Subject: Tyre changer frame with balancer

We sell tyre equipment to one- and two-man garages. They have neither room nor money for two machines, so we want a tyre changer frame with a complete hand-spun wheel balancer on its side, 600 a year. We fit our own turntable, gearbox and tool bar to the frame.

The changer must suit rims of 10 to 24 inches, with the tool bar's axis over the rim's nominal radius. The bar is a 41 mm hexagon. The gearbox needs a 95 mm opening round the table's axis and six M10 bolts, in pairs 150 mm apart, 70 mm in front of the axis and 62 and 135 mm behind it. To free the wheel, the bar's holder must go back at least 250 mm, and it must stay by itself there and in its working place. We may add an air cylinder for this later (30 mm rod eye, 12 mm pin). Work puts up to 2 kN on the tool, sideways or upwards, and up to 1.5 kN straight back. A jammed bead stalls our table at 1,100 Nm, which should leave nothing bent.

The balancer takes wheels up to 65 kg and 850 mm across, with centre bores of 42 to 75 mm, and the trade's quick nuts for a Tr28 x 3 spindle. For both rim edges it should show the mass within 5 g and the place within 10 degrees. Measuring the rim's distance should take a pull under 30 N. Power comes from a 12 V, 1 A adapter with a 5.5 x 2.1 mm plug.

The machine gets 1.5 m of wall and 1.6 m of depth, tool back included, and may weigh 160 kg without our units. It is anchored with M10, but until then it must stand a 200 N push at the top with the tool back. Expect wet tyres, soap and grit.

Works cost should stay under €1,500, with €20,000 for tooling. We build in our own sheet-metal and welding shop, which has two welders.

---

**What wheel and tool ask of the machine**

1. *Load cases.* A 65 kg wheel weighs 640 N. Wheels get dropped on to the spindle, so I design for 1.5 times that, 960 N. The tool gives 2 kN in work. A stalled table on a 16 inch rim gives 1,100 Nm / 0.203 m = 5.4 kN. On a 10 inch rim it is 1,100 Nm / 0.127 m = 8.7 kN.

**Getting the tool off the wheel**

2. *Tilting column, not a swinging arm.* The machine is 1,316 mm wide. An arm of the same reach, swung to the left, would add about 370 mm and break the 1.5 m limit. Swung to the right, it would carry the tool bar over the balancer. So the column tilts back 26 degrees. The lower end of the bar's holder then moves back 284 to 305 mm, depending on where the arm stands.

3. *Stops past centre.* The pivot lies 5 mm in front of the column's back face. Upright, the weight is in front of it and presses the column's foot on its plate. Tilted, the weight is behind it and the column leans on a back stop. In between, each pivot has a friction washer under disc springs, which drags with an estimated 59 Nm. One such brake would hold column and arm, about 50 Nm. But a 0.5 m tool bar weighs 5.7 kg and adds up to 33 Nm with the arm out, and the column would drop if the fitter's hand slipped. Two brakes give 2 x 59 = 118 Nm against 83 Nm. The right washer is cut from 3 mm sheet and ground to the gap that welding leaves, 2 mm by the drawing, and shims set its springs. The push at the sleeve, 0.675 m above the pivot, is up to (118 + 83) Nm / 0.675 m = 300 N; to be tried by hand, and worked out again for the stronger arm. That is more than the loose machine is sure to stand, so the manual has it anchored before anyone tilts the column.

4. *Lock pin.* With the arm out, 2 kN upwards acts 596 mm from the pivot. A sprung 12 mm pin 250 mm from the pivot sees 4.8 kN, or 42 MPa in shear. Two lugs 32 mm apart with 12 mm holes, and a slot in the deck, take the later cylinder's rod.

**Reaching and holding the rim**

5. *Sliding arm.* A solid 50 x 40 mm bar slides in two acetal guides, and its flat sides keep it from turning. It travels 208.5 mm, which puts the tool bar's axis 98.5 to 307 mm from the table's. At full reach, 2 kN upwards x 328 mm / 13,333 mm³ = 49 MPa.

6. *Clamping past the guides.* Clamping through the guides would squeeze plastic. Instead an M12 lever presses the bar between two brass shoes inside a closed steel post. 15 Nm gives about 6 kN, and two faces at a friction of 0.15 hold 1.8 kN.

**A light cabinet under a heavy column**

7. *Folded sheet with a web.* A flat 15 mm deck plate would weigh 38 kg, against 19 kg for a 5 mm folded top and a 4 mm web just ahead of the column's front bolts. It would take the machine from 143 to about 162 kg, over the limit. The wall is one 3 mm sheet.

8. *A heel against tipping.* The floor reaches out behind the column, so that one rear foot stands 905 mm from the front, 80 mm further back than the other.

**Carrying the balancer**

9. *Shelf and leg, not a bracket.* On a bare bracket, 960 N hangs 0.73 m outside the deck's edge and gives 700 Nm on bolts 27 mm inside it: about 26 kN. A 5 mm folded leg with two levelling bolts carries the outer end instead. A separate stand would repeat work that the cabinet already does, and the cost aim rules it out. The shelf lies on the deck, which puts the spindle 506 mm above the floor, enough for an 850 mm wheel.

**Feeling grams under 65 kg**

10. *Shaft.* Two shielded 6905 bearings stand 127 mm apart. With the wheel's weight at the flange face, 138 mm in front, the front bearing carries 2.0 kN at 960 N, against a static rating of about 4.5 kN. The 24 mm neck beside it sees 133 Nm / 1,357 mm³ = 98 MPa. The shaft is 42CrMo4.

11. *Separate flange and spindle.* In one piece they would be turned from 162 mm bar. Instead both seat on 1:10 tapers and one long M10 screw draws them home.

12. *A leaf and two sensors.* The bearing housing sits on a 3 mm steel leaf that holds it sideways and lengthways but gives in lift and pitch. One upright and one level stud lead those movements into two piezo rings, which therefore see the two rim planes differently. A 6 mm leaf would be eight times as stiff and keep force from the rings. A ring can only be pressed, so conical washers preload each with 11 kN, more than the 4.8 kN that the level stud may pull.

13. *Position.* A wheel with 64 pitches gives steps of 5.6 degrees.

14. *Centring and distance.* Three cones cover 38–48, 44–60 and 56–84 mm, so their ranges overlap. A sprung rod with 5 mm ticks measures the rim's distance over 175 mm.

**How it is made**

- Cabinet, sleeve, shelf, leg and chassis: S235, laser cut and folded; the column is sawn from square tube. All are powder coated, and all but the one-piece leg are MIG welded. Plates fit with 0.15 mm gaps and locate each other, which spares the two welders.
- Arm and housing: welded and zinc plated. The housing's bore is finished after welding, in one cut for both bearings.
- Shaft, spindle and flange: turned, with seats and tapers ground. Cones: C45, turned in one chucking for taper and bore.
- Lid: ABS, thermoformed over one raised tool. At 600 a year an injection mould of about 500 x 315 mm would eat the tooling budget. The formed lid needs 3 degrees of draft, shallow trays and round corners.
- Gauge handle: moulded in PA6-GF30, with 3 mm walls and no undercuts.
- Keypad: foil over one clear sheet, which keeps soap and water out of the readouts.
- Bought: bearings, sensors, index plunger, clamping lever, disc springs, feet, supply socket, quick nut and fasteners.

**How it goes together**

1. Weld and coat the weldments. Fit the feet and bolt on the column foot.
2. Hang the column on its two trunnions, with a brake on each, and fit the plunger. Slide in the arm, then fit its stop screw and lever.
3. Join leg and shelf, bolt the shelf to the deck, level it and close the cabinet.
4. Press the bearings on the shaft, slide it into the housing and add wave washer, circlip and toothed wheel.
5. Bolt the housing into the chassis, fit studs and sensors, then the gauge. Bolt the chassis to the shelf.
6. Fit lid and handle, then flange and spindle. Calibrate.

**Check against the brief**

- Rims 10 to 24 inches (127 to 305 mm): met, 98.5 to 307 mm, with only 2 mm to spare at 24 inches.
- Gearbox, tool bar, quick nut and adapter plug: met, with a 95 mm opening, six 11 mm holes in the places asked, 41.5 mm hexagon guides, a Tr28 x 3 thread and a 5.5 x 2.1 mm socket. Cylinder: met at the rod's end only; the frame has no mount yet for its lower end. It must get one, placed to suit the buyer's cylinder.
- Holder back 250 mm: met, 284 mm at least. Staying put: the weight holds it at both stops; to be tested with the customer's tool bar and the arm out, when the least weight lies behind the pivot.
- 2 kN on the tool: upwards, pin and bar pass, with 42 MPa in shear and 49 MPa in bending against about 136 and 235 MPa for plain S235. Sideways, the tool also twists the bar in its acetal guides; their pressure has to be worked out before release. The frame is estimated to stay elastic to about 2.3 kN. To be tested.
- 1.5 kN straight back: 1.8 kN calculated. To be tested with soap on the bar.
- Stalled table: missed. At 5.4 kN I expect local yielding at the tips of the knee under the sleeve and at the column's bolt seats. Heavier parts there would cost mass and money. They are needed all the same, and so are a stronger arm bar and guides that its twist doesn't crush, all worked out for 8.7 kN; 17 kg are left under the limit.
- 65 kg wheel: to be tested. The leaf beside its weld is the weak spot, at an estimated 270 MPa in S355 at 960 N. The first machine gets that load.
- 850 mm wheel: met, 81 mm clear of the floor.
- Bores 42 to 75 mm: met, 38 to 84 mm. Thin steel wheels need the spacer.
- 5 g and 10 degrees: to be tested; the step is 5.6 degrees.
- Gauge pull under 30 N: 23 N calculated at the handle's tab, to be tested. The spring takes 20 N fully out, but a pull beside the rod tilts it in its bushes, which span 107 mm. At the handle's far end, 212 mm off the rod, a friction of 0.15 makes it 20 N / (1 - 2 x 0.15 x 212 / 107) = 49 N. So the handle has a tab for two fingers 50 mm off the rod, where the pull is 20 N / (1 - 2 x 0.15 x 50 / 107) = 23 N, and the manual says to pull there. The tab is flush with the handle's outer face, as small rims would hit a grip out in front.
- 12 V, 1 A: estimated under 0.3 A, to be tested.
- Width and depth: met, 1,316 of 1,500 mm and 1,385 of 1,600 mm with the arm in and the column back.
- 160 kg: met, 143 kg.
- 200 N push: estimated to stand a little more, to be tested. M10 anchor holes: met, 12 mm wide.
- Wet, soap and grit: coated steel, shielded bearings and a sealed keypad; to be tested.
- Cost and tooling: not costed. That must be done before release, along with the welding hours, as it isn't shown that two welders manage 600 machines a year. Folded sheet, the shared cabinet, the formed lid and the separate flange are there to save cost and tooling.

The balancer has no brake; the fitter stops the wheel by hand. A spinning 65 kg wheel can injure that hand, so a brake is needed that keeps clear while measuring; its force has to be worked out.

**Open points**

- The balancer's brake, the stronger frame and arm and the cylinder's mount aren't in the model that follows. The brake and the stronger frame and arm hold up its release; the cylinder's mount doesn't.
- Costs, welding hours and the pressure in the arm's guides must also be worked out before release.

design.py (build123d, millimetres) builds the pieces and their assembly, and ends with product, the parts list, where each made piece names the folder of its shop programs. Its other words: bodies: what moves as one, the first standing still; joins: how the copies of a body hold; joints: a tree, each at 0 in the pose drawn; after: joints that move first; holds_by: the pair that keeps a setting, or hand, or load; flexible: thin and springy; stops: copies that meet at the end of a range; springs: their two ends; cables: drawn only; order: each copy with the way it comes from, and how far; show: about six seconds of the product at work; comes_out: pulls right out; carries: the load of its use; yearly: how many are made in a year; spec: the ratings, loads, sizes and flows of such a product; turn: leaves its place by turning. Part 1 of 3:

FILE: design.py
"""Tyre changer frame (cabinet, tilting column, sliding arm) with a hand-spun wheel balancer on a side shelf."""
from functools import cache
from math import asin, atan2, cos, degrees, hypot, radians, sin, sqrt, tan

from build123d import *


UP, DOWN, RIGHT, LEFT, BACK, FRONT = (0, 0, 1), (0, 0, -1), (1, 0, 0), (-1, 0, 0), (0, 1, 0), (0, -1, 0)
ON, UNDER = (Align.CENTER, Align.CENTER, Align.MIN), (Align.CENTER, Align.CENTER, Align.MAX)
SIDES = (-1, 1)
CLEAR = {3: 3.4, 4: 4.5, 5: 5.5, 6: 6.6, 8: 9, 10: 11}  # clearance holes by thread
WELD_GAP, RIVET_HOLE, RIVET_HEAD = 0.15, 7, 1  # fit-up of welded plates; hole and head of an M5 rivet nut

# Cabinet: x from its middle, y from its front, z from the floor
CAB_W, CAB_D, DECK_Z = 400, 855, 417
FOOT_H, FLOOR_T, FLOOR_LEFT = 20, 4, -150
HEEL_X, HEEL_Y = -50, 935  # the floor reaches out behind the column, against tipping
FEET = [(-120, 60), (140, 60), (-170, HEEL_Y - 30), (140, CAB_D - 30)]
ANCHORS, ANCHOR_D = [(-120, 110), (140, 110), (-120, HEEL_Y - 30), (140, CAB_D - 80)], 12  # for M10 floor anchors, one beside each foot
WEB_Y, WEB_T, WEB_HOLE = 636, 4, 120  # props the deck under the column's front bolts
WALL_T, WALL_R, WALL_Z0, WALL_Z1, WALL_RETURN = 3, 3, FOOT_H + FLOOR_T, DECK_Z - 12, 35
TOP_T, TOP_R, TOP_SKIRT = 5, 5, 36
COVER_T, COVER_SCREWS = 2, [(y, z) for y in (20, CAB_D - 20) for z in (60, 350)]
GEARBOX_Y, GEARBOX_D = 136, 95
GEARBOX_BOLTS = [(s * 75, y) for s in SIDES for y in (66, 198, 271)]
HOSE_HOLES, HOSE_D = [(s * 46, 310) for s in SIDES], 25
KEYHOLE_Y0, KEYHOLE_Y1, KEYHOLE_D = 212, 250, 18

# Column foot, column and arm: y as for the cabinet, z from the deck
BASE_W, BASE_Y0, BASE_Y1, BASE_T = 240, 641, 886, 8
BASE_BOLTS = [(s * 102, y) for s in SIDES for y in (658, 822)]
ROD_SLOT_Y, ROD_SLOT = 708, (40, 56)  # for a tilt cylinder's rod
CHEEK_X, CHEEK_T, CHEEK_H, CHEEK_Y0, CHEEK_Y1, CHEEK_NOSE, CHEEK_HOLE = 77, 8, 106, 645, 743, 33, (719, 40)
PIVOT_Y, PIVOT_Z, PIVOT_D, PIVOT_PLAY = 831, 51, 25, 0.15
BRAKE_T, DISC_SPRING_T, DISC_SPRING_H, SHIM_T = 2, 2, 2.7, 0.5  # shimmed to 7 kN, each pivot drags with 59 Nm, and both together with more than column, arm and tool bar give anywhere
TRUNNION_D, TRUNNION_HEAD, TRUNNION_L, TRUNNION_BORE = 42, 5.5, BRAKE_T + CHEEK_T + DISC_SPRING_H + DISC_SPRING_T + SHIM_T, 10.5
PILOT_D, PILOT_DEPTH = 20, 4  # each trunnion is let into its ear
LOCK_Y, LOCK_Z, LOCK_T, LOCK_EDGE, LOCK_FOOT, LOCK_PLATE = 858, 300, 15, 23, 95, (152, 60)  # a sprung pin on the left locks the column upright
PLUNGER_D, PLUNGER_THREAD, PLUNGER_PIN, PLUNGER_TRAVEL, PLUNGER_GAP = 20, 33, 12, 12, 0.5
STOP_T, STOP_W, STOP_H = 10, 112, 131
COLUMN, COLUMN_T, COLUMN_R, COLUMN_Y, COLUMN_TOP, COLUMN_MITRE = 120, 5, 10, 716, 679, 3
EAR_T, EAR_R, EAR_L = 15, 28, 66
LUG_X, LUG_T, LUG_L, LUG_H, LUG_Z, LUG_HOLE = 16, 8, 30, 38, 43, 12
KNEE_W, KNEE_T, KNEE_RUN, KNEE_DROP = 100, 3, 126, 84
SLEEVE_Y0, SLEEVE_Y1, SLEEVE_T, HOOD_T, HOOD_R, ROOM_H = 562, 878, 6, 3, 4, 82
ROOM_W, ARM_Z = COLUMN - 2 * HOOD_T, COLUMN_TOP + SLEEVE_T + ROOM_H / 2
BULKHEAD_T, GUIDE_T, GUIDE_PLAY, GUIDE_FLOAT = 8, 12, 0.5, 0.5  # the guides are lined up on the bar before their screws are tightened
FRONT_SCREWS, REAR_STUDS, STUD_L = [(-21, 31), (21, -31)], [(s * 42, z) for s in SIDES for z in (0, 30)], 50
CLAMP_Y, CLAMP_T, CLAMP_SLACK, LEVER_STUD, LEVER_L = 815, 25, 1.5, 40, 108  # the lever squeezes the bar between two shoes in a closed steel frame
SHOE_W, SHOE_LEG, SHOE_T, SHOE_H = 32, 16, 3, 43
BUMPER_D, BUMPER_H, BUMPER_STUD, BUMPER_Z, WINDOW_PLAY = 20, 15, 18, -31, 4  # catches the arm by its left gusset
BAR_W, BAR_H, BAR_Y1, BAR_STOP_Y, BAR_STOP_D = 50, 40, 1069, 1056, 13
BAR_TOP_HOLE, BAR_SIDE_HOLE, BAR_TAP = 489, 460, 18
SOCKET, SOCKET_T, SOCKET_R, SOCKET_Y, SOCKET_Z0, SOCKET_Z1 = 70, 5, 8, 406, 603, 778
SOCKET_HOLES, SOCKET_SIDE_Z = [(s * 21, z) for s in SIDES for z in (636, 762)], 743
BAR_Y0 = SOCKET_Y + SOCKET / 2
HEX_AF, HEX_T = 41.5, 6  # guides a tool bar of 41 across flats
GUSSET_T, GUSSET_Y1, GUSSET_ROOT, GUSSET_TIP = 10, 510, 36, 17
GUSSET_X = (BAR_W - GUSSET_T) / 2  # one flush with each side of the bar
REACH_Y, REACH_Z = BASE_Y1 - STOP_T - PIVOT_Y, STOP_H - PIVOT_Z
TILT = degrees(atan2(REACH_Y, REACH_Z) - asin((COLUMN_Y + COLUMN - PIVOT_Y) / hypot(REACH_Y, REACH_Z)))
ARM_IN, ARM_OUT = SLEEVE_Y0 - BUMPER_H - GUSSET_Y1, BAR_STOP_Y - BAR_STOP_D / 2 - SLEEVE_Y1

# Shelf and leg: from the shelf's outer front corner, z from its underside
SHELF_X, SHELF_Y, SHELF_SKEW, SHELF_D, SHELF_T, SHELF_EDGE_X = 724, 801, 15, 305, 6, 135
SHELF_BOLTS, SLOT_L = [(170, 703), (170, 810)], 40  # on the deck
SHELF_HOLES, SHELF_HOLE_D = [(x, y) for x in (-40, -170) for y in (116, 258)], 24
LEG_T, LEG_R, LEG_H, LEG_FLANGE, LEG_TOE, LEG_TOE_H, LEG_WAIST = 5, 5, 396, 70, -100, 40, (-25, -220)
TAB_H, TAB_R, TAB_BOLT_X, TAB_BOLT_Z, BLOCK_W, BLOCK_T = 30, 12, -45, -14, 40, 10
LEVELLERS, LEVELLER_L = [(-37, -78), (-37, 273)], 40
LEG_ANCHORS = [(-45, -15), (-45, 210)]
PAD, PAD_HOLE, PAD_FLOOR = (70, 45, 12), 10.5, 5
HANGERS = [(45, -247), (215, -247), (140, -122)]
HANGER_D, HANGER_L, HANGER_TIP_D, HANGER_TIP_L = 20, 85, 18, 38

BOX_L, BOX_D, BOX_H, BOX_T, BOX_R, BOX_RETURN, BOX_FLOOR_T, BOX_INSET = 486, 305, 162, 3, 12, 35, 5, 4
FIX_X, FIX_Y, FIX_ACROSS, FIX_ALONG, FIX_INBOARD = -12, 57, 191.5, 460, 90
FIXINGS = [(FIX_X, FIX_Y), (FIX_X, FIX_Y + FIX_ACROSS), (FIX_X - FIX_ALONG, FIX_Y + FIX_ACROSS - FIX_INBOARD)]
NOTCH_W, NOTCH_H = 22, 42
AXIS_Y, AXIS_Z, SHAFT_GAP = 73, 83, 54
PLATE_W, PLATE_H, PLATE_SCREWS = 90, 51, [(AXIS_Y + s * 37, 124) for s in SIDES]
JACK_X, JACK_Z, JACK_HOLE, JACK_FLATS = -120, 90, 12.2, 11.2  # for a 5.5 x 2.1 barrel plug
RIB_T, RIB_GAP, GROMMET_X, GROMMET_Z, GROMMET_HOLE = 3, 110, -150, 115, 20
RIB_TOP = 177  # the lid lies on both ribs
RIB = [(-BOX_T, BOX_FLOOR_T), (-BOX_T, 70), (-150, RIB_TOP), (-350, RIB_TOP), (BOX_T - BOX_L, 50), (BOX_T - BOX_L, BOX_FLOOR_T)]
LEAF_X, LEAF_W, LEAF_T, SEAT_W = -37, 50, 3, 25
CHANNEL_W, CHANNEL_LEG, CHANNEL_T, CHANNEL_HOLE, SPOT_D, SPOT_DEPTH, SPANNER_HOLE = 62, 38, 6, 12, 32, 0.5, 32
UPRIGHT_X, UPRIGHT_Z, LEVEL_X, LEVEL_Z = -131, 55, -250, 130  # the sensors' seats
SENSOR_D, SENSOR_BORE, SENSOR_H, SENSOR_PLATE, SENSOR_STUD, STUD_OUT = 30, 10.5, 12, 5, 120, 20  # each ring lies between two ground plates
PRELOAD_H = 2.9  # a conical washer, pressed 0.3, keeps 11 kN on each ring
SPINE_T, SPINE_H, SPINE_X = 20, 20, -166
HOUSING_D, HOUSING_TUBE, HOUSING_X0, HOUSING_X1 = 50, 40, -70, 110
BEARING_BORE, BEARING_D, BEARING_W, REAR_X, FRONT_X = 25, 42, 9, -34, 93  # 6905
HOUSING_BORE, SHAFT_SEAT = BEARING_D + 0.01, BEARING_BORE + 0.01  # the outer rings slide in H7, the inner ones are pressed on k5
CLIP_T, CLIP_SLOT, CLIP_D, WAVE_H = 1.75, 1.85, 44.5, 2  # groove to DIN 472; a wave washer takes up the end play
SHAFT_X0, SHAFT_X1, SHAFT_D, SHAFT_TAIL = -78, 176, 30, 23
UNDERCUT_W, UNDERCUT_RAMP, UNDERCUT_R = 2.5, 1.5, 0.5  # at both shoulders
TAPER, TAPER_X0, TAPER_X1, FLANGE_HOLE = 1 / 10, 200, 238, 18  # flange and spindle seat on tapers to DIN 254
TAPER_FIT = 0.02  # the draw screw pulls each taper 0.2 past first touch
DISC_D, DISC_T, DISC_ROOT, DISC_TEETH, DISC_SCREW = 64, 1, 52, 64, 5.5
NECK_X, NECK_D, RING_X, HUB_X, HUB_D, RIM_X, RIM_D, BEVEL_X, FACE_X, FACE_D = 112, 46, 123, 150, 105, 195, 162, 224, 236, 146
SPINDLE_D, PITCH, THREAD_DEPTH, THREAD_ROOT, THREAD_X, SPINDLE_X1, RELIEF = 28, 3, 1.75, 1, 262, 420, 5  # Tr28 x 3 to ISO 2904, a trade size for quick nuts and cones
DRAW_X, DRAW_HOLE, DRAW_POCKET = 298, 12.5, 17  # seat of the M10 x 150 draw screw
PICKUP_X, PICKUP_Y, PICKUP, PICKUP_POST, BOARD_T = SHAFT_X0 - DISC_T / 2, 80, (30, 66), 40, 1.6
PICKUP_HOLES, PICKUP_PLUG, FORK_GAP, BOARD_HOLE = [(0, s * 27) for s in SIDES], (-9, 13), 7.6, 3.2  # forks 2.75 teeth apart
CONES, CONE_L, CONE_LAND, CONE_BORE = {"Small": (38, 48, 36), "Middle": (44, 60, 122), "Large": (56, 84, 228)}, 28, 6, SPINDLE_D  # tip, heel, y
CONE_X, CONE_RISE, CONE_RIM, CONE_RECESS = -442, 12, 9, 3
CRADLE_PLAY, CONE_SINK = 1, 0.9  # a cradle is a little wider than its cone, which lies on its bottom
SPACER_H, SPACER_RECESS, SPACER_FLOOR = 28, 88, 14  # goes behind a thin steel wheel, to make room for the cone's tip

# Lid and display
LID_T, LID_Z, LID_LAP, LID_DRAFT, LID_EDGE, LID_BLEND = 2.5, 135, 5, 3, 6, 4
CREST_Y, CREST_Z, ARCH_R = 205, 206, 700
LEDGE_X, LEDGE_Y, LEDGE_Z = -24, 260, 144
TRAY, TRAY_R, TRAY_DRAFT, TRAY_X, TRAY_PITCH, TRAY_ROWS = (102, 68), 12, 10, -214, 119, [(62, 170), (142, RIB_TOP + LID_T)]  # y, floor
LONG_TRAY, LONG_TRAY_AT, LONG_TRAY_DEPTH = (28, 176), (-410, 116), 12
LID_SCREW_Z, LID_SCREW_FRONT, LID_SCREW_HOLE = 148, -58, 6
LID_SCREW_LEFT, LID_SCREWS_BACK = 110, (-195, -438)
POD_AT, POD_TILT, POD_TOP, POD_FOOT, POD_FOOT_Z = (-228, 240, 258), 35, (154, 63), (159, 57), 190
PANEL, PANEL_T, PANEL_STUD_X, FOIL_T, WINDOW_T = (147, 55), 1.5, 126, 0.2, 0.8
ARC_SLOT, DASH, SLOT_W = [(-127, 15), (-129, 0), (-117, -17)], [(88, -31), (106, -24)], 5
READOUTS, WINDOW, DIGIT_HOLE = [(s * 74, 16) for s in SIDES], (40, 23), (46, 32)
LAMPS, LAMP_D = [(-16, 28), (0, 28), (16, 28), (-72, -29), (72, -29)], 4
KEYS, KEY_HOLE, KEY_H = [(x, y) for x in (-22, 0, 22) for y in (2, -22)], 18, 10.5  # they end 0.3 under the foil
BOARD, BOARD_Y, BOARD_R, BOARD_DROP = (200, 72), -2, 10, 10
BOARD_HOLES = [(s * 38, y) for s in SIDES for y in (12, -26)] + [(s * 90, -16) for s in SIDES]
PLUGS = {"supply": (-80, -6, 3.96), "upright": (56, -32, 2.5), "level": (84, -30, 2), "pickup": (0, -33, 2.5)}  # x, y, pitch; under the board, and none fits another's socket

# Distance gauge
GAUGE_Y, GAUGE_Z, ROD_D, ROD_X0, ROD_X1, STROKE, TICK, TICK_W, TICK_DEPTH = 232, 175, 16, -420, -30, 175, 5, 1, 0.3
ROD_FLAT, ECLIP_T, ECLIP_GROOVE = 1.8, 1.3, 12  # a flat keys the handle; a DIN 6799 clip stops the rod on the buffer, with or without the handle
PIN_X, PIN_D, PIN_L, PIN_STUB, TAIL_WASHER = -413, 5, 70, 14, (17, 30, 3)  # a cross pin holds the spring's washer, and runs under a rail so that the handle can't drop
RAIL_X0, RAIL_X1, RAIL_W, RAIL_T = -426, -226, 32, 3
BRACKET_X0, BRACKET_X1, BRACKET_T, BRACKET_EAR, BRACKET_WEB = -175, -74, 5, 34, (122, 160)
BUSH_D, BUSH_BARB, BUSH_BORE, BUSH_L, BUSH_RIM, BUSH_FLANGE, CUP_FLOOR, CUP_BORE = 22, 22.6, 16.15, 12, 28, 3, 3, 21
SPRING_D, SPRING_WIRE, SPRING_FREE, SPRING_COILS = 18.6, 1.1, 280, 31  # 4.5 N at rest, 20 N pulled right out
BUFFER_D, BUFFER_WIRE, BUFFER_L, BUFFER_FREE, BUFFER_COILS, BUFFER_SEAT = 23.6, 3.5, 30, 30.1, 2.5, 4  # 75 N/mm: stops the gauge within 8 when it is let go
TICK_TURN, GAUGE_SWING = 50, 123.7  # the ticks face up when the head is at a rim
TAIL_X, ECLIP_X = PIN_X + PIN_D / 2 + TAIL_WASHER[2], BRACKET_X1 + BUSH_FLANGE + BUFFER_L
SPRING_L = BRACKET_X0 - CUP_FLOOR - TAIL_X
RAIL_Y = BOX_D - BOX_T - RAIL_W
RAIL_Z = GAUGE_Z + (PIN_D / 2 - (RAIL_Y - GAUGE_Y) * cos(radians(TICK_TURN))) / sin(radians(TICK_TURN))
GRIP_X, GRIP_W, GRIP_H, GRIP_WALL, GRIP_DRAFT, GRIP_HUB, GRIP_NECK = 13, 22, 22, 3, 1, 34, 22
GRIP_REACH, GRIP_RISE, GRIP_BEND, GRIP_RIBS = 212, 11, 27, (70, 125, 175)
GRIP_TAB, GRIP_TAB_AT, GRIP_TAB_R = (40, 46), (40, 23), 8  # two fingers pull here, near the rod, so that it tilts less in its bushes
HEAD_D, HEAD_T, HEAD_POCKET, HEAD_FLOOR, HEAD_GAP = 34, 6, 9, 3, 3

DECK = Pos(0, 0, DECK_Z)
SHELF = DECK * Pos(SHELF_X, SHELF_Y) * Rot(Z=SHELF_SKEW)
BOX = SHELF * Pos(-BOX_INSET, 0, SHELF_T)
POD = Pos(POD_AT) * Rot(X=POD_TILT)


def at(x, y, z, way=UP):
    """A place whose z axis points the given way."""
    return Plane((x, y, z), x_dir=BACK if way[0] else RIGHT, z_dir=way).location


def holes(places, d, depth=None):
    """Round holes into the piece being built, through or to a depth."""
    with Locations(*places):
        Hole(d / 2) if depth is None else Cylinder(d / 2, depth, align=UNDER, mode=Mode.SUBTRACT)


def tapped(places, d, depth):
    """Blind threads that end in the tap drill's point."""
    holes(places, d, depth)
    with Locations(*[p * Pos(0, 0, -depth) for p in places]):
        Cone(0, 0.42 * d, 0.25 * d, align=UNDER, mode=Mode.SUBTRACT)


def folded(t, r, *corners):
    """The section of a bent sheet, from the corners of its outer face, anticlockwise."""
    with BuildSketch() as section:
        with BuildLine():
            FilletPolyline(*corners, radius=r + t)
            offset(amount=t, side=Side.LEFT)
        make_face()
    return section.sketch


def turned(*outline):
    """A round piece about z, from its half section as (diameter, z)."""
    with BuildPart() as piece:
        with BuildSketch(Plane.XZ):
            Polygon(*[(d / 2, z) for d, z in outline], align=None)
        revolve(axis=Axis.Z)
    return piece.part


# ---- Cabinet
COVER_NUTS = [at(-CAB_W / 2, y, z, LEFT) for y, z in COVER_SCREWS]


def make_cabinet_wall():
    x = CAB_W / 2
    with BuildPart() as wall:
        with BuildSketch(Plane.XY.offset(WALL_Z0)):
            add(folded(WALL_T, WALL_R, (-x, WALL_RETURN), (-x, 0), (x, 0), (x, CAB_D), (-x, CAB_D), (-x, CAB_D - WALL_RETURN)))
        extrude(amount=WALL_Z1 - WALL_Z0, dir=UP)
        holes(COVER_NUTS, RIVET_HOLE, WALL_T)
    return wall.part


def make_cabinet_top():
    x, y, bend = CAB_W / 2 - WALL_T - WELD_GAP, CAB_D / 2 - WALL_T - WELD_GAP, TOP_T + TOP_R
    with BuildPart() as top:
        for way, half, long in ((RIGHT, x, y), (BACK, y, x)):
            with BuildSketch(Plane((0, CAB_D / 2, 0), x_dir=way, z_dir=Vector(way).cross(Vector(UP)))):
                add(folded(TOP_T, TOP_R, (half, -TOP_SKIRT), (half, 0), (-half, 0), (-half, -TOP_SKIRT)))
            extrude(amount=long - bend, both=True)
        holes([(0, GEARBOX_Y)], GEARBOX_D)
        holes(GEARBOX_BOLTS + BASE_BOLTS + SHELF_BOLTS, CLEAR[10])
        holes(HOSE_HOLES, HOSE_D)
        with BuildSketch():
            SlotCenterPoint((0, (KEYHOLE_Y0 + KEYHOLE_Y1) / 2), (0, KEYHOLE_Y1), CLEAR[10])
            with Locations((0, KEYHOLE_Y1)):
                Circle(KEYHOLE_D / 2)
            with Locations((0, ROD_SLOT_Y)):
                RectangleRounded(*ROD_SLOT, 12)
        extrude(amount=-TOP_T, mode=Mode.SUBTRACT)
    return top.part


def make_cabinet_floor():
    x, back, turn = CAB_W / 2 - 1, CAB_D - 1, CAB_D - WALL_RETURN
    with BuildPart() as floor:
        with BuildSketch() as plan:
            Polygon((FLOOR_LEFT, 1), (x, 1), (x, back), (HEEL_X, back), (HEEL_X, HEEL_Y), (-x, HEEL_Y), (-x, turn), (FLOOR_LEFT, turn), align=None)
            fillet(plan.vertices(), WALL_T + WALL_R - 1)
        extrude(amount=FLOOR_T)
        holes(FEET, CLEAR[8])
        holes(ANCHORS, ANCHOR_D)
    return floor.part


def make_cabinet_web():
    x, top, skirt = CAB_W / 2 - WALL_T, DECK_Z - TOP_T, DECK_Z - TOP_SKIRT - 2
    notch = x - TOP_T - TOP_R - 2
    with BuildPart() as web:
        with BuildSketch(Plane.XZ):
            Polygon((FLOOR_LEFT, WALL_Z0), (x, WALL_Z0), (x, skirt), (notch, skirt), (notch, top), (FLOOR_LEFT, top), align=None)
            with Locations((0, DECK_Z / 2)):
                Circle(WEB_HOLE / 2, mode=Mode.SUBTRACT)
        extrude(amount=WEB_T, dir=BACK)
    return web.part


def make_side_cover():
    edge = WALL_T + WALL_R
    with BuildPart() as cover:
        with BuildSketch(Plane.YZ):
            with Locations((edge, WALL_Z0)):
                RectangleRounded(CAB_D - 2 * edge, WALL_Z1 - WALL_Z0, 4, align=Align.MIN)
            with Locations(*COVER_SCREWS):
                Circle(CLEAR[6] / 2, mode=Mode.SUBTRACT)  # wide, for M5 screws in a folded wall
        extrude(amount=-COVER_T)
    return cover.part

# ---- Column foot
def make_foot_plate():
    with BuildPart() as plate:
        with BuildSketch():
            with Locations((0, (BASE_Y0 + BASE_Y1) / 2)):
                RectangleRounded(BASE_W, BASE_Y1 - BASE_Y0, 12)
            with Locations((0, ROD_SLOT_Y)):
                RectangleRounded(*ROD_SLOT, 12, mode=Mode.SUBTRACT)
        extrude(amount=BASE_T)
        holes(BASE_BOLTS, CLEAR[10])
    return plate.part


@cache
def make_cheek():
    with BuildPart() as cheek:
        with BuildSketch(Plane.YZ) as side:
            Polygon((CHEEK_Y0, BASE_T), (BASE_Y1, BASE_T), (BASE_Y1, CHEEK_H), (CHEEK_Y1, CHEEK_H), (CHEEK_Y0, CHEEK_NOSE), align=None)
            fillet([v for v in side.vertices() if v.Y > BASE_T + 1], 5)
        extrude(amount=CHEEK_T / 2, both=True)
        holes([at(0, PIVOT_Y, PIVOT_Z, RIGHT)], PIVOT_D)
        holes([at(0, *CHEEK_HOLE, RIGHT)], CHEEK_T)
    return cheek.part


def make_back_stop():
    with BuildPart() as stop:
        with BuildSketch(Plane.XZ) as face:
            with Locations((0, BASE_T)):
                Rectangle(2 * CHEEK_X, CHEEK_H - BASE_T, align=ON[1:])
                Rectangle(STOP_W, STOP_H - BASE_T, align=ON[1:])
            fillet([v for v in face.vertices() if abs(v.X) < CHEEK_X - 1], 6)
        extrude(amount=STOP_T)
    return stop.part

PILOT = [(PILOT_D - 1, 0.5 - PILOT_DEPTH), (PILOT_D - 0.05, 1 - PILOT_DEPTH), (PILOT_D - 0.05, 0)]
TRUNNION = PILOT + [(PIVOT_D - PIVOT_PLAY, 0), (PIVOT_D - PIVOT_PLAY, TRUNNION_L), (TRUNNION_D, TRUNNION_L), (TRUNNION_D, TRUNNION_L + TRUNNION_HEAD)]


@cache
def make_trunnion():
    return turned((TRUNNION_BORE, PILOT[0][1]), *TRUNNION, (TRUNNION_BORE, TRUNNION_L + TRUNNION_HEAD))


def make_friction_washer():
    with BuildPart() as washer:
        Cylinder(EAR_R, BRAKE_T, align=ON)
        Hole((PIVOT_D + 0.2) / 2)
    return washer.part


def make_lock_post():
    back, top = LOCK_Y + LOCK_EDGE, LOCK_Z + LOCK_EDGE
    with BuildPart() as post:
        with BuildSketch(Plane.YZ) as side:
            Polygon((back - LOCK_FOOT, CHEEK_H), (back, CHEEK_H), (back, top), (LOCK_Y - LOCK_EDGE, top), align=None)
            fillet(side.vertices().group_by(Axis.Y)[-1], 15)
        extrude(amount=LOCK_T, dir=LEFT)
        holes([at(0, LOCK_Y, LOCK_Z, RIGHT)], PLUNGER_D)  # M20 x 1.5
    return post.part


def make_lock_plate():
    """The pin rides on it while the column is back, and drops in as it comes upright."""
    with BuildPart() as plate:
        with BuildSketch(Plane.YZ), Locations((LOCK_Y + LOCK_EDGE, LOCK_Z + LOCK_EDGE)):
            RectangleRounded(*LOCK_PLATE, 8, align=Align.MAX)
        extrude(amount=LOCK_T, dir=LEFT)
        holes([at(0, LOCK_Y, LOCK_Z, RIGHT)], PLUNGER_PIN + 0.1)
    return plate.part


# ---- Column and sleeve
def make_column():
    """It stands on the front edge of its mitred foot."""
    with BuildPart() as column:
        with BuildSketch(Plane.XY.offset(BASE_T)):
            RectangleRounded(COLUMN, COLUMN, COLUMN_R)
            RectangleRounded(COLUMN - 2 * COLUMN_T, COLUMN - 2 * COLUMN_T, COLUMN_R - COLUMN_T, mode=Mode.SUBTRACT)
        extrude(amount=COLUMN_TOP - BASE_T)
        split(bisect_by=Plane(Pos(0, -COLUMN / 2, BASE_T) * Rot(X=COLUMN_MITRE)))
    return column.part


@cache
def make_ear():
    with BuildPart() as ear:
        with BuildSketch(Plane.YZ):
            Circle(EAR_R)
            Rectangle(EAR_L, 2 * EAR_R, align=(Align.MAX, Align.CENTER))
            Circle(10 / 2, mode=Mode.SUBTRACT)  # M10
        extrude(amount=EAR_T / 2, both=True)
        holes([at(EAR_T / 2, 0, 0, RIGHT)], PILOT_D, PILOT_DEPTH)
    return ear.part


@cache
def make_lug():
    with BuildPart() as lug:
        with BuildSketch(Plane.YZ) as side:
            Rectangle(LUG_L, LUG_H, align=(Align.MAX, Align.CENTER))
            fillet(side.vertices().group_by(Axis.X)[0], 8)
            with Locations((-LUG_L / 2, 0)):
                Circle(LUG_HOLE / 2, mode=Mode.SUBTRACT)
        extrude(amount=LUG_T / 2, both=True)
    return lug.part


def make_knee():
    """y runs down its slope from the front tip, z toward the corner between column and sleeve."""
    slope, bend = hypot(KNEE_RUN, KNEE_DROP), 2 * KNEE_T
    start, end = bend * KNEE_RUN / KNEE_DROP, slope - bend * KNEE_DROP / KNEE_RUN
    with BuildPart() as knee:
        with BuildSketch(Plane.XZ):
            add(folded(KNEE_T, KNEE_T, (-KNEE_W / 2, KNEE_DROP), (-KNEE_W / 2, 0), (KNEE_W / 2, 0), (KNEE_W / 2, KNEE_DROP)))
        extrude(amount=slope, dir=BACK)
        with BuildSketch(Plane.YZ):
            Polygon((start, 0), (end, 0), (end, bend), (KNEE_RUN**2 / slope, KNEE_RUN * KNEE_DROP / slope), (start, bend), align=None)
        extrude(amount=KNEE_W, both=True, mode=Mode.INTERSECT)
    return knee.part


def make_sleeve_floor():
    with BuildPart() as floor:
        Box(COLUMN, SLEEVE_Y1 - SLEEVE_Y0, SLEEVE_T, align=(Align.CENTER, Align.MIN, Align.MIN))
    return floor.part


def make_hood():
    x, z = COLUMN / 2, ROOM_H / 2
    with BuildPart() as hood:
        with BuildSketch(Plane.XZ):
            add(folded(HOOD_T, HOOD_R, (x, -z), (x, z + HOOD_T), (-x, z + HOOD_T), (-x, -z)))
        extrude(amount=SLEEVE_Y1 - SLEEVE_Y0, dir=BACK)
        holes([at(-x, CLAMP_Y - SLEEVE_Y0, 0, LEFT)], 16, HOOD_T)
    return hood.part


def end_plate(t, side_gap, height, play, screws, d, bumper=None):
    with BuildPart() as plate:
        with BuildSketch(Plane.XZ):
            RectangleRounded(ROOM_W - 2 * side_gap, height, HOOD_R + 1)
            Rectangle(BAR_W + play, BAR_H + play, mode=Mode.SUBTRACT)
            with Locations(*screws):
                Circle(d / 2, mode=Mode.SUBTRACT)
        extrude(amount=t, dir=BACK)
        if bumper:
            holes([at(-GUSSET_X, 0, BUMPER_Z, FRONT)], bumper)
    return plate.part


@cache
def make_bulkhead():
    return end_plate(BULKHEAD_T, WELD_GAP, ROOM_H, WINDOW_PLAY, FRONT_SCREWS + REAR_STUDS, 8, bumper=8)


def make_front_guide():
    return end_plate(GUIDE_T, GUIDE_FLOAT, ROOM_H - 2 * GUIDE_FLOAT, GUIDE_PLAY, FRONT_SCREWS, CLEAR[8], bumper=6)  # M6


def make_rear_guide():
    return end_plate(GUIDE_T, GUIDE_FLOAT, ROOM_H - 2 * GUIDE_FLOAT, GUIDE_PLAY, REAR_STUDS, CLEAR[8])


SHOE_X = BAR_W / 2 + SHOE_T
LEVER_TAP = at(WELD_GAP - ROOM_W / 2, 0, 0, LEFT)


def make_clamp_post():
    with BuildPart() as post:
        with BuildSketch(Plane.XZ):
            RectangleRounded(ROOM_W - 2 * WELD_GAP, ROOM_H, HOOD_R + 1)
            with Locations((-CLAMP_SLACK / 2, 0)):
                Rectangle(2 * SHOE_X + CLAMP_SLACK, BAR_H + WINDOW_PLAY, mode=Mode.SUBTRACT)
        extrude(amount=CLAMP_T / 2, both=True)
        holes([LEVER_TAP], 12, ROOM_W / 2)  # M12
    return post.part


@cache
def make_clamp_shoe():  # it straddles one side of the post
    with BuildPart() as shoe:
        with BuildSketch():
            Rectangle(SHOE_W, SHOE_LEG, align=ON[1:])
            with Locations((0, SHOE_T)):
                Rectangle(SHOE_W - 2 * SHOE_T, SHOE_LEG, align=ON[1:], mode=Mode.SUBTRACT)
        extrude(amount=SHOE_H / 2, both=True)
    return shoe.part


# ---- Arm
BAR_TAPS = [(at(0, BAR_TOP_HOLE, BAR_H / 2), 6), (at(BAR_W / 2, BAR_SIDE_HOLE, 0, RIGHT), 6), (at(0, BAR_STOP_Y, -BAR_H / 2, DOWN), 8)]


def make_arm_bar():
    with BuildPart() as bar:
        with Locations((0, BAR_Y0)):
            Box(BAR_W, BAR_Y1 - BAR_Y0, BAR_H, align=(Align.CENTER, Align.MIN, Align.CENTER))
        for place, d in BAR_TAPS:
            tapped([place], d, BAR_TAP)
    return bar.part


def make_gusset():
    with BuildPart() as gusset:
        with BuildSketch(Plane.YZ):
            Polygon((0, 0), (0, -GUSSET_ROOT), (GUSSET_Y1 - BAR_Y0, -GUSSET_TIP), (GUSSET_Y1 - BAR_Y0, 0), align=None)
        extrude(amount=GUSSET_T / 2, both=True)
    return gusset.part


SOCKET_TAPS = [at(x, -SOCKET / 2, z, FRONT) for x, z in SOCKET_HOLES] + [at(SOCKET / 2, 0, SOCKET_SIDE_Z, RIGHT)]


def make_socket():
    with BuildPart() as socket:
        with BuildSketch(Plane.XY.offset(SOCKET_Z0)):
            RectangleRounded(SOCKET, SOCKET, SOCKET_R)
            RectangleRounded(SOCKET - 2 * SOCKET_T, SOCKET - 2 * SOCKET_T, SOCKET_R - SOCKET_T, mode=Mode.SUBTRACT)
        extrude(amount=SOCKET_Z1 - SOCKET_Z0)
        holes(SOCKET_TAPS, 6, SOCKET_T + 1)
    return socket.part


@cache
def make_hex_guide():
    side = SOCKET - 2 * (SOCKET_T + WELD_GAP)
    with BuildPart() as guide:
        with BuildSketch():
            RectangleRounded(side, side, SOCKET_R - SOCKET_T)
            RegularPolygon(HEX_AF / 2, 6, major_radius=False, mode=Mode.SUBTRACT)
        extrude(amount=HEX_T)
    return guide.part


# ---- Shelf and leg
def make_shelf():
    edge = lambda y: ((SHELF_EDGE_X - SHELF_X + y * sin(radians(SHELF_SKEW))) / cos(radians(SHELF_SKEW)), y)
    with BuildPart() as shelf:
        with BuildSketch() as plan:
            Polygon((0, 0), (0, SHELF_D), edge(SHELF_D), edge(0), align=None)
            fillet(plan.vertices(), LEG_T + LEG_R)
            with Locations(*[SHELF.inverse() * DECK * Pos(x, y - (SLOT_L - CLEAR[10]) / 2) for x, y in SHELF_BOLTS]):
                SlotOverall(SLOT_L, CLEAR[10], rotation=90, mode=Mode.SUBTRACT)
        extrude(amount=SHELF_T)
        holes(SHELF_HOLES, SHELF_HOLE_D)
        holes([(x - BOX_INSET, y) for x, y in FIXINGS], CLEAR[8])
    return shelf.part


@cache
def make_shelf_block():
    with BuildPart() as block:
        Box(BLOCK_W, -2 * TAB_BOLT_Z, BLOCK_T, align=UNDER)
        Hole(10 / 2)  # M10
    return block.part


LEG_BOLTS = [at(TAB_BOLT_X, 0, TAB_BOLT_Z, FRONT), at(0, SHELF_D / 2, TAB_BOLT_Z, RIGHT), at(TAB_BOLT_X, SHELF_D, TAB_BOLT_Z, BACK)]


def make_leg():
    bend = LEG_T + LEG_R
    back, low = SHELF_D - bend, bend - LEG_H
    with BuildPart() as leg:
        with BuildSketch(Plane.YZ):
            with BuildLine():
                Polyline((bend, -TAB_H), (bend, 0), (back, 0), (back, low), (LEG_TOE, low), (LEG_TOE, LEG_TOE_H - LEG_H))
                ThreePointArc((LEG_TOE, LEG_TOE_H - LEG_H), LEG_WAIST, (bend, -TAB_H))
            make_face()
        extrude(amount=LEG_T, dir=LEFT)
        with BuildSketch():
            add(folded(LEG_T, LEG_R, (-LEG_FLANGE, 0), (0, 0), (0, SHELF_D), (-LEG_FLANGE, SHELF_D)))
        extrude(amount=TAB_H, dir=DOWN)
        fillet(leg.edges().filter_by(Axis.Y).group_by(Axis.X)[0].group_by(Axis.Z)[0], TAB_R)
        with BuildSketch(Plane.XZ.offset(-LEG_TOE)):
            add(folded(LEG_T, LEG_R, (-LEG_FLANGE, -LEG_H), (0, -LEG_H), (0, low + LEG_T)))
        extrude(amount=back - LEG_TOE, dir=BACK)
        holes(LEG_BOLTS, CLEAR[10], LEG_T)
        holes([at(0, y, z, RIGHT) for y, z in HANGERS], CLEAR[8], LEG_T)
        holes([at(x, y, LEG_T - LEG_H) for x, y in LEVELLERS], 10, LEG_T)  # M10
        holes([at(x, y, LEG_T - LEG_H) for x, y in LEG_ANCHORS], ANCHOR_D, LEG_T)
    return leg.part


@cache
def make_pad():
    with BuildPart() as pad:
        Box(*PAD, align=ON)
        holes([at(0, 0, PAD[2])], PAD_HOLE, PAD[2] - PAD_FLOOR)
    return pad.part


HANGER = [(HANGER_D - 1, 0), (HANGER_D, 0.5), (HANGER_D, HANGER_L - HANGER_TIP_L), (HANGER_TIP_D, HANGER_L - HANGER_TIP_L),
          (HANGER_TIP_D, HANGER_L - 2), (HANGER_TIP_D - 4, HANGER_L)]
HANGER_TAP = 22


@cache
def make_hanger():
    with BuildPart() as hanger:
        add(turned((0, 0), *HANGER, (0, HANGER_L)))
        tapped([at(0, 0, 0, DOWN)], 8, HANGER_TAP)
    return hanger.part


# ---- Balancer chassis
LID_NUTS = [at(LID_SCREW_FRONT, 0, LID_SCREW_Z, FRONT), at(-BOX_L, LID_SCREW_LEFT, LID_SCREW_Z, LEFT)] + [at(x, BOX_D, LID_SCREW_Z, BACK) for x in LID_SCREWS_BACK]
PLATE_HOLES = [at(0, y, z, RIGHT) for y, z in PLATE_SCREWS]
PICKUP_TAPS = [at(PICKUP_X + x, PICKUP_Y + y, BOX_FLOOR_T) for x, y in PICKUP_HOLES]


def make_chassis_wall():
    with BuildPart() as wall:
        with BuildSketch():
            add(folded(BOX_T, BOX_R, (BOX_RETURN - BOX_L, BOX_D), (-BOX_L, BOX_D), (-BOX_L, 0), (0, 0), (0, BOX_D), (-BOX_RETURN, BOX_D)))
        extrude(amount=BOX_H, dir=UP)
        with Locations((LEDGE_X - 20, 0, LEDGE_Z - LID_T - 1)):  # lower under the lid's ledge
            Box(BOX_L, LEDGE_Y + 20, BOX_H, align=Align.MIN, mode=Mode.SUBTRACT)
        with BuildSketch(Plane.YZ):
            with Locations((AXIS_Y, BOX_H)):
                SlotCenterToCenter(2 * (BOX_H - AXIS_Z), SHAFT_GAP, rotation=90)
            with Locations(*[(y, 0) for _, y in FIXINGS[:2]]):
                RectangleRounded(NOTCH_W, 2 * NOTCH_H, 6)
        extrude(amount=-BOX_T, mode=Mode.SUBTRACT)
        holes(LID_NUTS[:2], RIVET_HOLE, BOX_T)
        holes(PLATE_HOLES, CLEAR[5], BOX_T)
    return wall.part


def make_chassis_back():
    with BuildPart() as back:
        with Locations((-BOX_L / 2, BOX_D)):
            Box(BOX_L - 2 * (BOX_RETURN + WELD_GAP), BOX_T, BOX_H, align=(Align.CENTER, Align.MAX, Align.MIN))
        holes(LID_NUTS[2:], RIVET_HOLE)
        with BuildSketch(at(JACK_X, BOX_D, JACK_Z, BACK)):
            Circle(JACK_HOLE / 2)
            Rectangle(JACK_HOLE + 1, JACK_FLATS, mode=Mode.INTERSECT)
        extrude(amount=-BOX_T, mode=Mode.SUBTRACT)
    return back.part


def make_mounting_base():
    inset = BOX_T + WELD_GAP
    with BuildPart() as base:
        with BuildSketch():
            with Locations((-BOX_L / 2, BOX_D / 2)):
                RectangleRounded(BOX_L - 2 * inset, BOX_D - 2 * inset, BOX_R - WELD_GAP)
            with Locations(*FIXINGS[:2]):  # tongues in the wall's notches
                RectangleRounded(2 * (BOX_INSET - FIX_X), NOTCH_W - 2, 3)
        extrude(amount=BOX_FLOOR_T)
        holes(FIXINGS, CLEAR[8])
        holes([(UPRIGHT_X, AXIS_Y)], SPANNER_HOLE)
        holes(PICKUP_TAPS, 3)
    return base.part


@cache
def make_rib():
    with BuildPart() as rib:
        with BuildSketch(Plane.XZ):
            Polygon(*RIB, align=None)
            with Locations((GROMMET_X, GROMMET_Z)):
                Circle((GROMMET_HOLE + 0.2) / 2, mode=Mode.SUBTRACT)
        extrude(amount=RIB_T / 2, both=True)
    return rib.part


SEAT_H, SEAT_TAP = AXIS_Z - HOUSING_D / 2 - LEAF_T - BOX_FLOOR_T, 25


@cache
def make_seat_block():
    with BuildPart() as seat:
        Box(LEAF_W, SEAT_W, SEAT_H, align=ON)
        tapped([at(0, 0, SEAT_H)], 10, SEAT_TAP)
    return seat.part


@cache
def make_channel():
    x = CHANNEL_W / 2
    with BuildPart() as channel:
        with BuildSketch(Plane.XZ):
            add(folded(CHANNEL_T, CHANNEL_T, (x, -CHANNEL_LEG), (x, 0), (-x, 0), (-x, -CHANNEL_LEG)))
        extrude(amount=RIB_GAP / 2, both=True)
        Hole(CHANNEL_HOLE / 2)
        holes([at(0, 0, 0)], SPOT_D, SPOT_DEPTH)
    return channel.part


def make_sensor_plate():
    return make_ring(SENSOR_BORE, SENSOR_D, SENSOR_PLATE)


def make_shaft_cover():
    with BuildPart() as cover:
        with BuildSketch(Plane.YZ):
            with Locations((AXIS_Y, AXIS_Z)):
                RectangleRounded(PLATE_W, PLATE_H, 3, align=ON[1:])
                Circle(SHAFT_GAP / 2, mode=Mode.SUBTRACT)
        extrude(amount=BOX_T)
        holes(PLATE_HOLES, CLEAR[5])
    return cover.part


# ---- Measuring shaft; round pieces lie along z, which is the balancer's x
WAVE_X = FRONT_X + BEARING_W
CLIP_X = WAVE_X + WAVE_H + CLIP_T - CLIP_SLOT


def make_housing():
    with BuildPart() as housing:
        add(turned((HOUSING_TUBE, HOUSING_X0), (HOUSING_D, HOUSING_X0), (HOUSING_D, HOUSING_X1), (HOUSING_TUBE, HOUSING_X1)))
        holes([at(0, 0, HOUSING_X1)], HOUSING_BORE, HOUSING_X1 - REAR_X)
        holes([at(0, 0, CLIP_X, DOWN)], CLIP_D, CLIP_SLOT)
    return housing.part


def make_support():
    """A leaf that holds the housing sideways and lengthways; it gives in lift and pitch, so that the two sensors tell the planes apart."""
    with BuildPart() as leaf:
        with BuildSketch():
            RectangleRounded(LEAF_W, RIB_GAP - 2, 4)
        extrude(amount=-LEAF_T)
        holes([(0, s * (RIB_GAP - SEAT_W) / 2) for s in SIDES], CLEAR[10])
    return leaf.part


SPINE_TAP = 22

def make_spine():
    x0, x1, foot, z0, z1 = LEAF_X - LEAF_W / 2, LEAF_X + LEAF_W / 2, AXIS_Z + HOUSING_D / 2, LEVEL_Z - SPINE_H / 2, LEVEL_Z + SPINE_H / 2
    with BuildPart() as spine:
        with BuildSketch(Plane.XZ):
            Polygon((x0, foot), (x1, foot), (x1, z0), (LEAF_X, z1), (SPINE_X, z1), (SPINE_X, z0), (HOUSING_X0, z0), align=None)
        extrude(amount=SPINE_T / 2, both=True)
        holes([at(UPRIGHT_X, 0, z1)], 10)
        tapped([at(SPINE_X, 0, LEVEL_Z, LEFT)], 10, SPINE_TAP)
    return spine.part


SHAFT_TAP, DISC_TAP, SHOULDERS = 36, 12, (REAR_X + BEARING_W, FRONT_X)
DISC_TAPS = [at(s * DISC_SCREW, 0, SHAFT_X0, DOWN) for s in SIDES]
TAIL = [(SHAFT_TAIL - 1, SHAFT_X0), (SHAFT_TAIL, SHAFT_X0 + 0.5), (SHAFT_TAIL, REAR_X - 4)]


def nose(x):
    """The shaft's taper, as a point of its outline."""
    return SHAFT_SEAT - TAPER * (x - HOUSING_X1), x

def make_shaft():
    (rear, front), neck, flat = SHOULDERS, BEARING_BORE - 2 * UNDERCUT_R, UNDERCUT_W - UNDERCUT_RAMP
    with BuildPart() as shaft:
        add(turned((0, SHAFT_X0 + 3), (3.5, SHAFT_X0), *TAIL, (SHAFT_SEAT, REAR_X), (SHAFT_SEAT, rear - UNDERCUT_W), (neck, rear - flat), (neck, rear),
                   (SHAFT_D - 2, rear), (SHAFT_D, rear + 1), (SHAFT_D, front - 1), (SHAFT_D - 2, front),
                   (neck, front), (neck, front + flat), (SHAFT_SEAT, front + UNDERCUT_W), nose(HOUSING_X1), nose(SHAFT_X1), (0, SHAFT_X1)))
        fillet([e for e in shaft.edges().filter_by(GeomType.CIRCLE) if abs(e.radius - neck / 2) < 0.01 and round(e.center().Z) in SHOULDERS], UNDERCUT_R)
        tapped([at(0, 0, SHAFT_X1)], 10, SHAFT_TAP)
        tapped(DISC_TAPS, 4, DISC_TAP)
    return shaft.part


def make_toothed_wheel():
    """One tooth of the 64 is left out, to mark the start of a turn."""
    with BuildPart() as wheel:
        with BuildSketch():
            Circle(DISC_ROOT / 2)
            with Locations(*PolarLocations(DISC_ROOT / 2, DISC_TEETH).local_locations[1:]):
                Rectangle(DISC_D - DISC_ROOT, 1.4)
        extrude(amount=DISC_T)
        holes([(s * DISC_SCREW, 0) for s in SIDES], 4.2)
    return wheel.part


FLANGE_BACK = [(NECK_D - 2, NECK_X), (NECK_D, NECK_X + 1), (NECK_D, HUB_X), (HUB_D - 2, HUB_X), (HUB_D, HUB_X + 1), (HUB_D, RIM_X), (RIM_D - 2, RIM_X), (RIM_D, RIM_X + 1)]
RING_W, RING_D, CREST_D = 3, 42, SPINDLE_D - 0.03  # the cones slide on the ground crest


def shank(x):
    """The spindle's taper, as a point of its outline."""
    return CREST_D - TAPER * (TAPER_X1 - x), x


BACK_TAPER = [(nose(NECK_X)[0] - TAPER_FIT, NECK_X), (FLANGE_HOLE, HOUSING_X1 + (SHAFT_SEAT - TAPER_FIT - FLANGE_HOLE) / TAPER)]
FRONT_TAPER = [(d - TAPER_FIT, x) for d, x in (shank(FACE_X), shank(TAPER_X0 - 5))]


def make_flange():
    with BuildPart() as flange:
        add(turned(*BACK_TAPER[::-1], *FLANGE_BACK, (RIM_D, BEVEL_X), (FACE_D, FACE_X), *FRONT_TAPER, (FLANGE_HOLE, FRONT_TAPER[1][1])))
        add(turned((RING_D, RING_X), (NECK_D, RING_X), (NECK_D, RING_X + RING_W), (RING_D, RING_X + RING_W)), mode=Mode.SUBTRACT)
    return flange.part


CORE_D, RELIEF_D = SPINDLE_D - 2 * THREAD_DEPTH, 24


def make_spindle():
    z0, flank = THREAD_X - RELIEF / 2, (THREAD_DEPTH + 0.5) * tan(radians(15))
    with BuildPart() as groove:
        with BuildSketch(Plane.XZ):
            Polygon((CORE_D / 2, -THREAD_ROOT / 2), (SPINDLE_D / 2 + 0.5, -THREAD_ROOT / 2 - flank), (SPINDLE_D / 2 + 0.5, THREAD_ROOT / 2 + flank), (CORE_D / 2, THREAD_ROOT / 2), align=None)
        sweep(path=Edge.make_helix(PITCH, PITCH, SPINDLE_D / 2), is_frenet=True)
    with BuildPart() as spindle:
        add(turned((DRAW_HOLE, TAPER_X0), shank(TAPER_X0), shank(TAPER_X1), (CREST_D, THREAD_X - RELIEF), (RELIEF_D, THREAD_X - RELIEF), (RELIEF_D, THREAD_X), (CREST_D, THREAD_X),
                   (CREST_D, SPINDLE_X1 - 2), (SPINDLE_D - 4, SPINDLE_X1), (DRAW_POCKET, SPINDLE_X1), (DRAW_POCKET, DRAW_X), (DRAW_HOLE, DRAW_X)))
        with Locations(*[(0, 0, z0 + PITCH * k) for k in range(int((SPINDLE_X1 - z0) / PITCH) + 2)]):
            add(groove.part, mode=Mode.SUBTRACT)
    return spindle.part


CONE_MOUTH = [(CONE_BORE + 2, -CONE_L), (CONE_BORE, 1 - CONE_L)]


def make_cone(size):
    tip, heel, _ = CONES[size]
    with BuildPart() as cone:
        add(turned((CONE_BORE, 0), *CONE_MOUTH[::-1], (tip, -CONE_L), (heel, -CONE_LAND), (heel, 0)))
        if size == "Large":
            holes([at(0, 0, 0)], heel - 2 * CONE_RIM, CONE_RECESS)
    return cone.part


def make_spacer():
    return turned((CONE_BORE, 0), (FACE_D, 0), (FACE_D, SPACER_H), (SPACER_RECESS, SPACER_H), (SPACER_RECESS, SPACER_FLOOR), (CONE_BORE, SPACER_FLOOR))


def make_position_board():
    with BuildPart() as board:
        with BuildSketch():
            RectangleRounded(*PICKUP, 2)
        extrude(amount=BOARD_T)
        holes(PICKUP_HOLES, BOARD_HOLE)
    return board.part


# ---- Lid and display
def crown(y):
    """The height of the lid's arched top."""
    return CREST_Z - ARCH_R + sqrt(ARCH_R**2 - (y - CREST_Y) ** 2)


CRADLES = {size: at(CONE_X, y, crown(y) + CONE_RISE, RIGHT) for size, (_, _, y) in CONES.items()}


def arch(drop):
    return Solid.make_cylinder(ARCH_R - drop, 2 * BOX_L, Plane((-1.5 * BOX_L, CREST_Y, CREST_Z - ARCH_R), z_dir=RIGHT))


def lid_block(inset, ledge):
    """The drafted body, either up to the arch and notched for the gauge, or whole and up to the ledge."""
    lap = LID_LAP - inset - 0.5 * ledge
    with BuildPart() as block:
        with BuildSketch(Plane.XY.offset(LID_Z)) as plan:
            with Locations((-BOX_L / 2, BOX_D / 2)):
                Rectangle(BOX_L + 2 * lap, BOX_D + 2 * lap)
            if not ledge:
                with Locations((LEDGE_X - inset, LEDGE_Y + inset)):
                    Rectangle(BOX_L, BOX_L, align=(Align.MIN, Align.MAX), mode=Mode.SUBTRACT)
                fillet([v for v in plan.vertices() if abs(v.X - LEDGE_X + inset) + abs(v.Y - LEDGE_Y - inset) < 1], 6 + inset)
                fillet([v for v in plan.vertices() if abs(v.X - LEDGE_X + inset) + abs(v.Y + lap) < 1 or abs(v.X - lap) + abs(v.Y - LEDGE_Y - inset) < 1], 14 - inset)
            fillet([v for v in plan.vertices() if abs(abs(v.X + BOX_L / 2) - BOX_L / 2 - lap) + abs(abs(v.Y - BOX_D / 2) - BOX_D / 2 - lap) < 1], BOX_R + BOX_T + lap)
        extrude(amount=(LEDGE_Z - inset if ledge else CREST_Z + 1) - LID_Z, taper=LID_DRAFT)
        add(arch(inset), mode=Mode.INTERSECT)
        fillet(block.faces().sort_by(Axis.Z)[-1].edges(), (LID_BLEND if ledge else LID_EDGE) - inset)
    return block.part


def tray(x, y, size, floor, inset):
    """The room of one tray; without a floor height its floor follows the arch."""
    top, grow = CREST_Z + 1, inset / cos(radians(TRAY_DRAFT)) + (CREST_Z - crown(y)) * tan(radians(TRAY_DRAFT))
    place = at(x, y, top, DOWN)
    with BuildPart() as room:
        with BuildSketch():
            RectangleRounded(size[0] + 2 * grow, size[1] + 2 * grow, TRAY_R + grow)
        extrude(amount=top + inset - (floor or crown(0) - LONG_TRAY_DEPTH), taper=TRAY_DRAFT)
        if not floor:
            add(place.inverse() * arch(LONG_TRAY_DEPTH + inset), mode=Mode.SUBTRACT)
        fillet(max(room.faces(), key=lambda f: f.normal_at().Z).edges(), 3 + inset)
    return place * room.part


def cradle(size, inset):
    tip, heel = (d + 2 * CRADLE_PLAY for d in CONES[size][:2])
    with BuildPart() as room:
        with BuildSketch(Plane.XZ) as half:
            taper = (heel - tip) / 2 / (CONE_L - CONE_LAND)
            Polygon((0, 3 + heel / 16), (0, -CONE_L - 3 - tip / 16), (tip / 2 - 3 * taper, -CONE_L - 3), (heel / 2, -CONE_LAND), (heel / 2, 3), align=None)
            fillet([v for v in half.vertices() if v.X > 1], 3)
            if inset:
                offset(amount=inset, kind=Kind.INTERSECTION)
                split(bisect_by=Plane.YZ)
        revolve(axis=Axis.Z, revolution_arc=360)
    return CRADLES[size] * Rot(Z=90) * room.part


def pod(inset):
    sink = inset / cos(radians(POD_TILT))
    with BuildPart() as body:
        with BuildSketch(Plane.XY.offset(POD_FOOT_Z - sink)), Locations(POD_AT[:2]):
            Ellipse(POD_FOOT[0] - inset, POD_FOOT[1] - inset)
        with BuildSketch(Plane(Pos(0, 0, -sink) * POD)):
            Ellipse(POD_TOP[0] - inset, POD_TOP[1] - sink)
        loft(ruled=True)
        fillet(body.faces().filter_by(GeomType.PLANE).sort_by(Axis.Z)[-1].edges(), LID_BLEND - inset)
    return body.part


@cache
def lid_form(inset):
    """The lid as a solid: its outside, or with an inset of one wall the tool that it is formed over."""
    with BuildPart() as form:
        add(lid_block(inset, ledge=False))
        rooms = [tray(TRAY_X + k * TRAY_PITCH, y, TRAY, floor, inset) for k in (-1, 0, 1) for y, floor in TRAY_ROWS]
        add(rooms + [tray(*LONG_TRAY_AT, LONG_TRAY, None, inset)] + [cradle(size, inset) for size in CONES], mode=Mode.SUBTRACT)
        top = form.faces().filter_by(GeomType.CYLINDER).sort_by(SortBy.AREA)[-1]
        fillet([e for rim in top.inner_wires() for e in rim.edges()], LID_BLEND - inset)
        add(pod(inset))
        add(lid_block(inset, ledge=True))
    return form.part


LID_HOLE, BOARD_GAP = 28, 2
PANEL_STUDS = [(s * PANEL_STUD_X, 0) for s in SIDES]


def make_lid():
    with BuildPart() as lid:
        add(lid_form(0))
        add(lid_form(LID_T), mode=Mode.SUBTRACT)
        with BuildSketch(Plane(POD)):
            with Locations((0, BOARD_Y)):
                RectangleRounded(BOARD[0] + 2 * BOARD_GAP, BOARD[1] + 2 * BOARD_GAP, BOARD_R + BOARD_GAP)
            with Locations(*PANEL_STUDS):
                Circle(CLEAR[4] / 2)
        extrude(amount=-LID_T - 1, mode=Mode.SUBTRACT)
        holes([p * Pos(0, 0, LID_LAP) for p in LID_NUTS], LID_SCREW_HOLE, 2 * LID_LAP)
        holes([at(LEDGE_X, GAUGE_Y, GAUGE_Z, RIGHT)], LID_HOLE, 8)
    return lid.part


def make_backing_plate():
    with BuildPart() as plate:
        with BuildSketch():
            Ellipse(*PANEL)
            with Locations(*READOUTS):
                RectangleRounded(*DIGIT_HOLE, 3, mode=Mode.SUBTRACT)
        extrude(amount=PANEL_T)
        holes(KEYS, KEY_HOLE)
        holes(LAMPS, LAMP_D)
        holes(BOARD_HOLES, 4.2)  # for M3 clinch standoffs
        holes(PANEL_STUDS, 4)  # for M4 clinch studs
    return plate.part
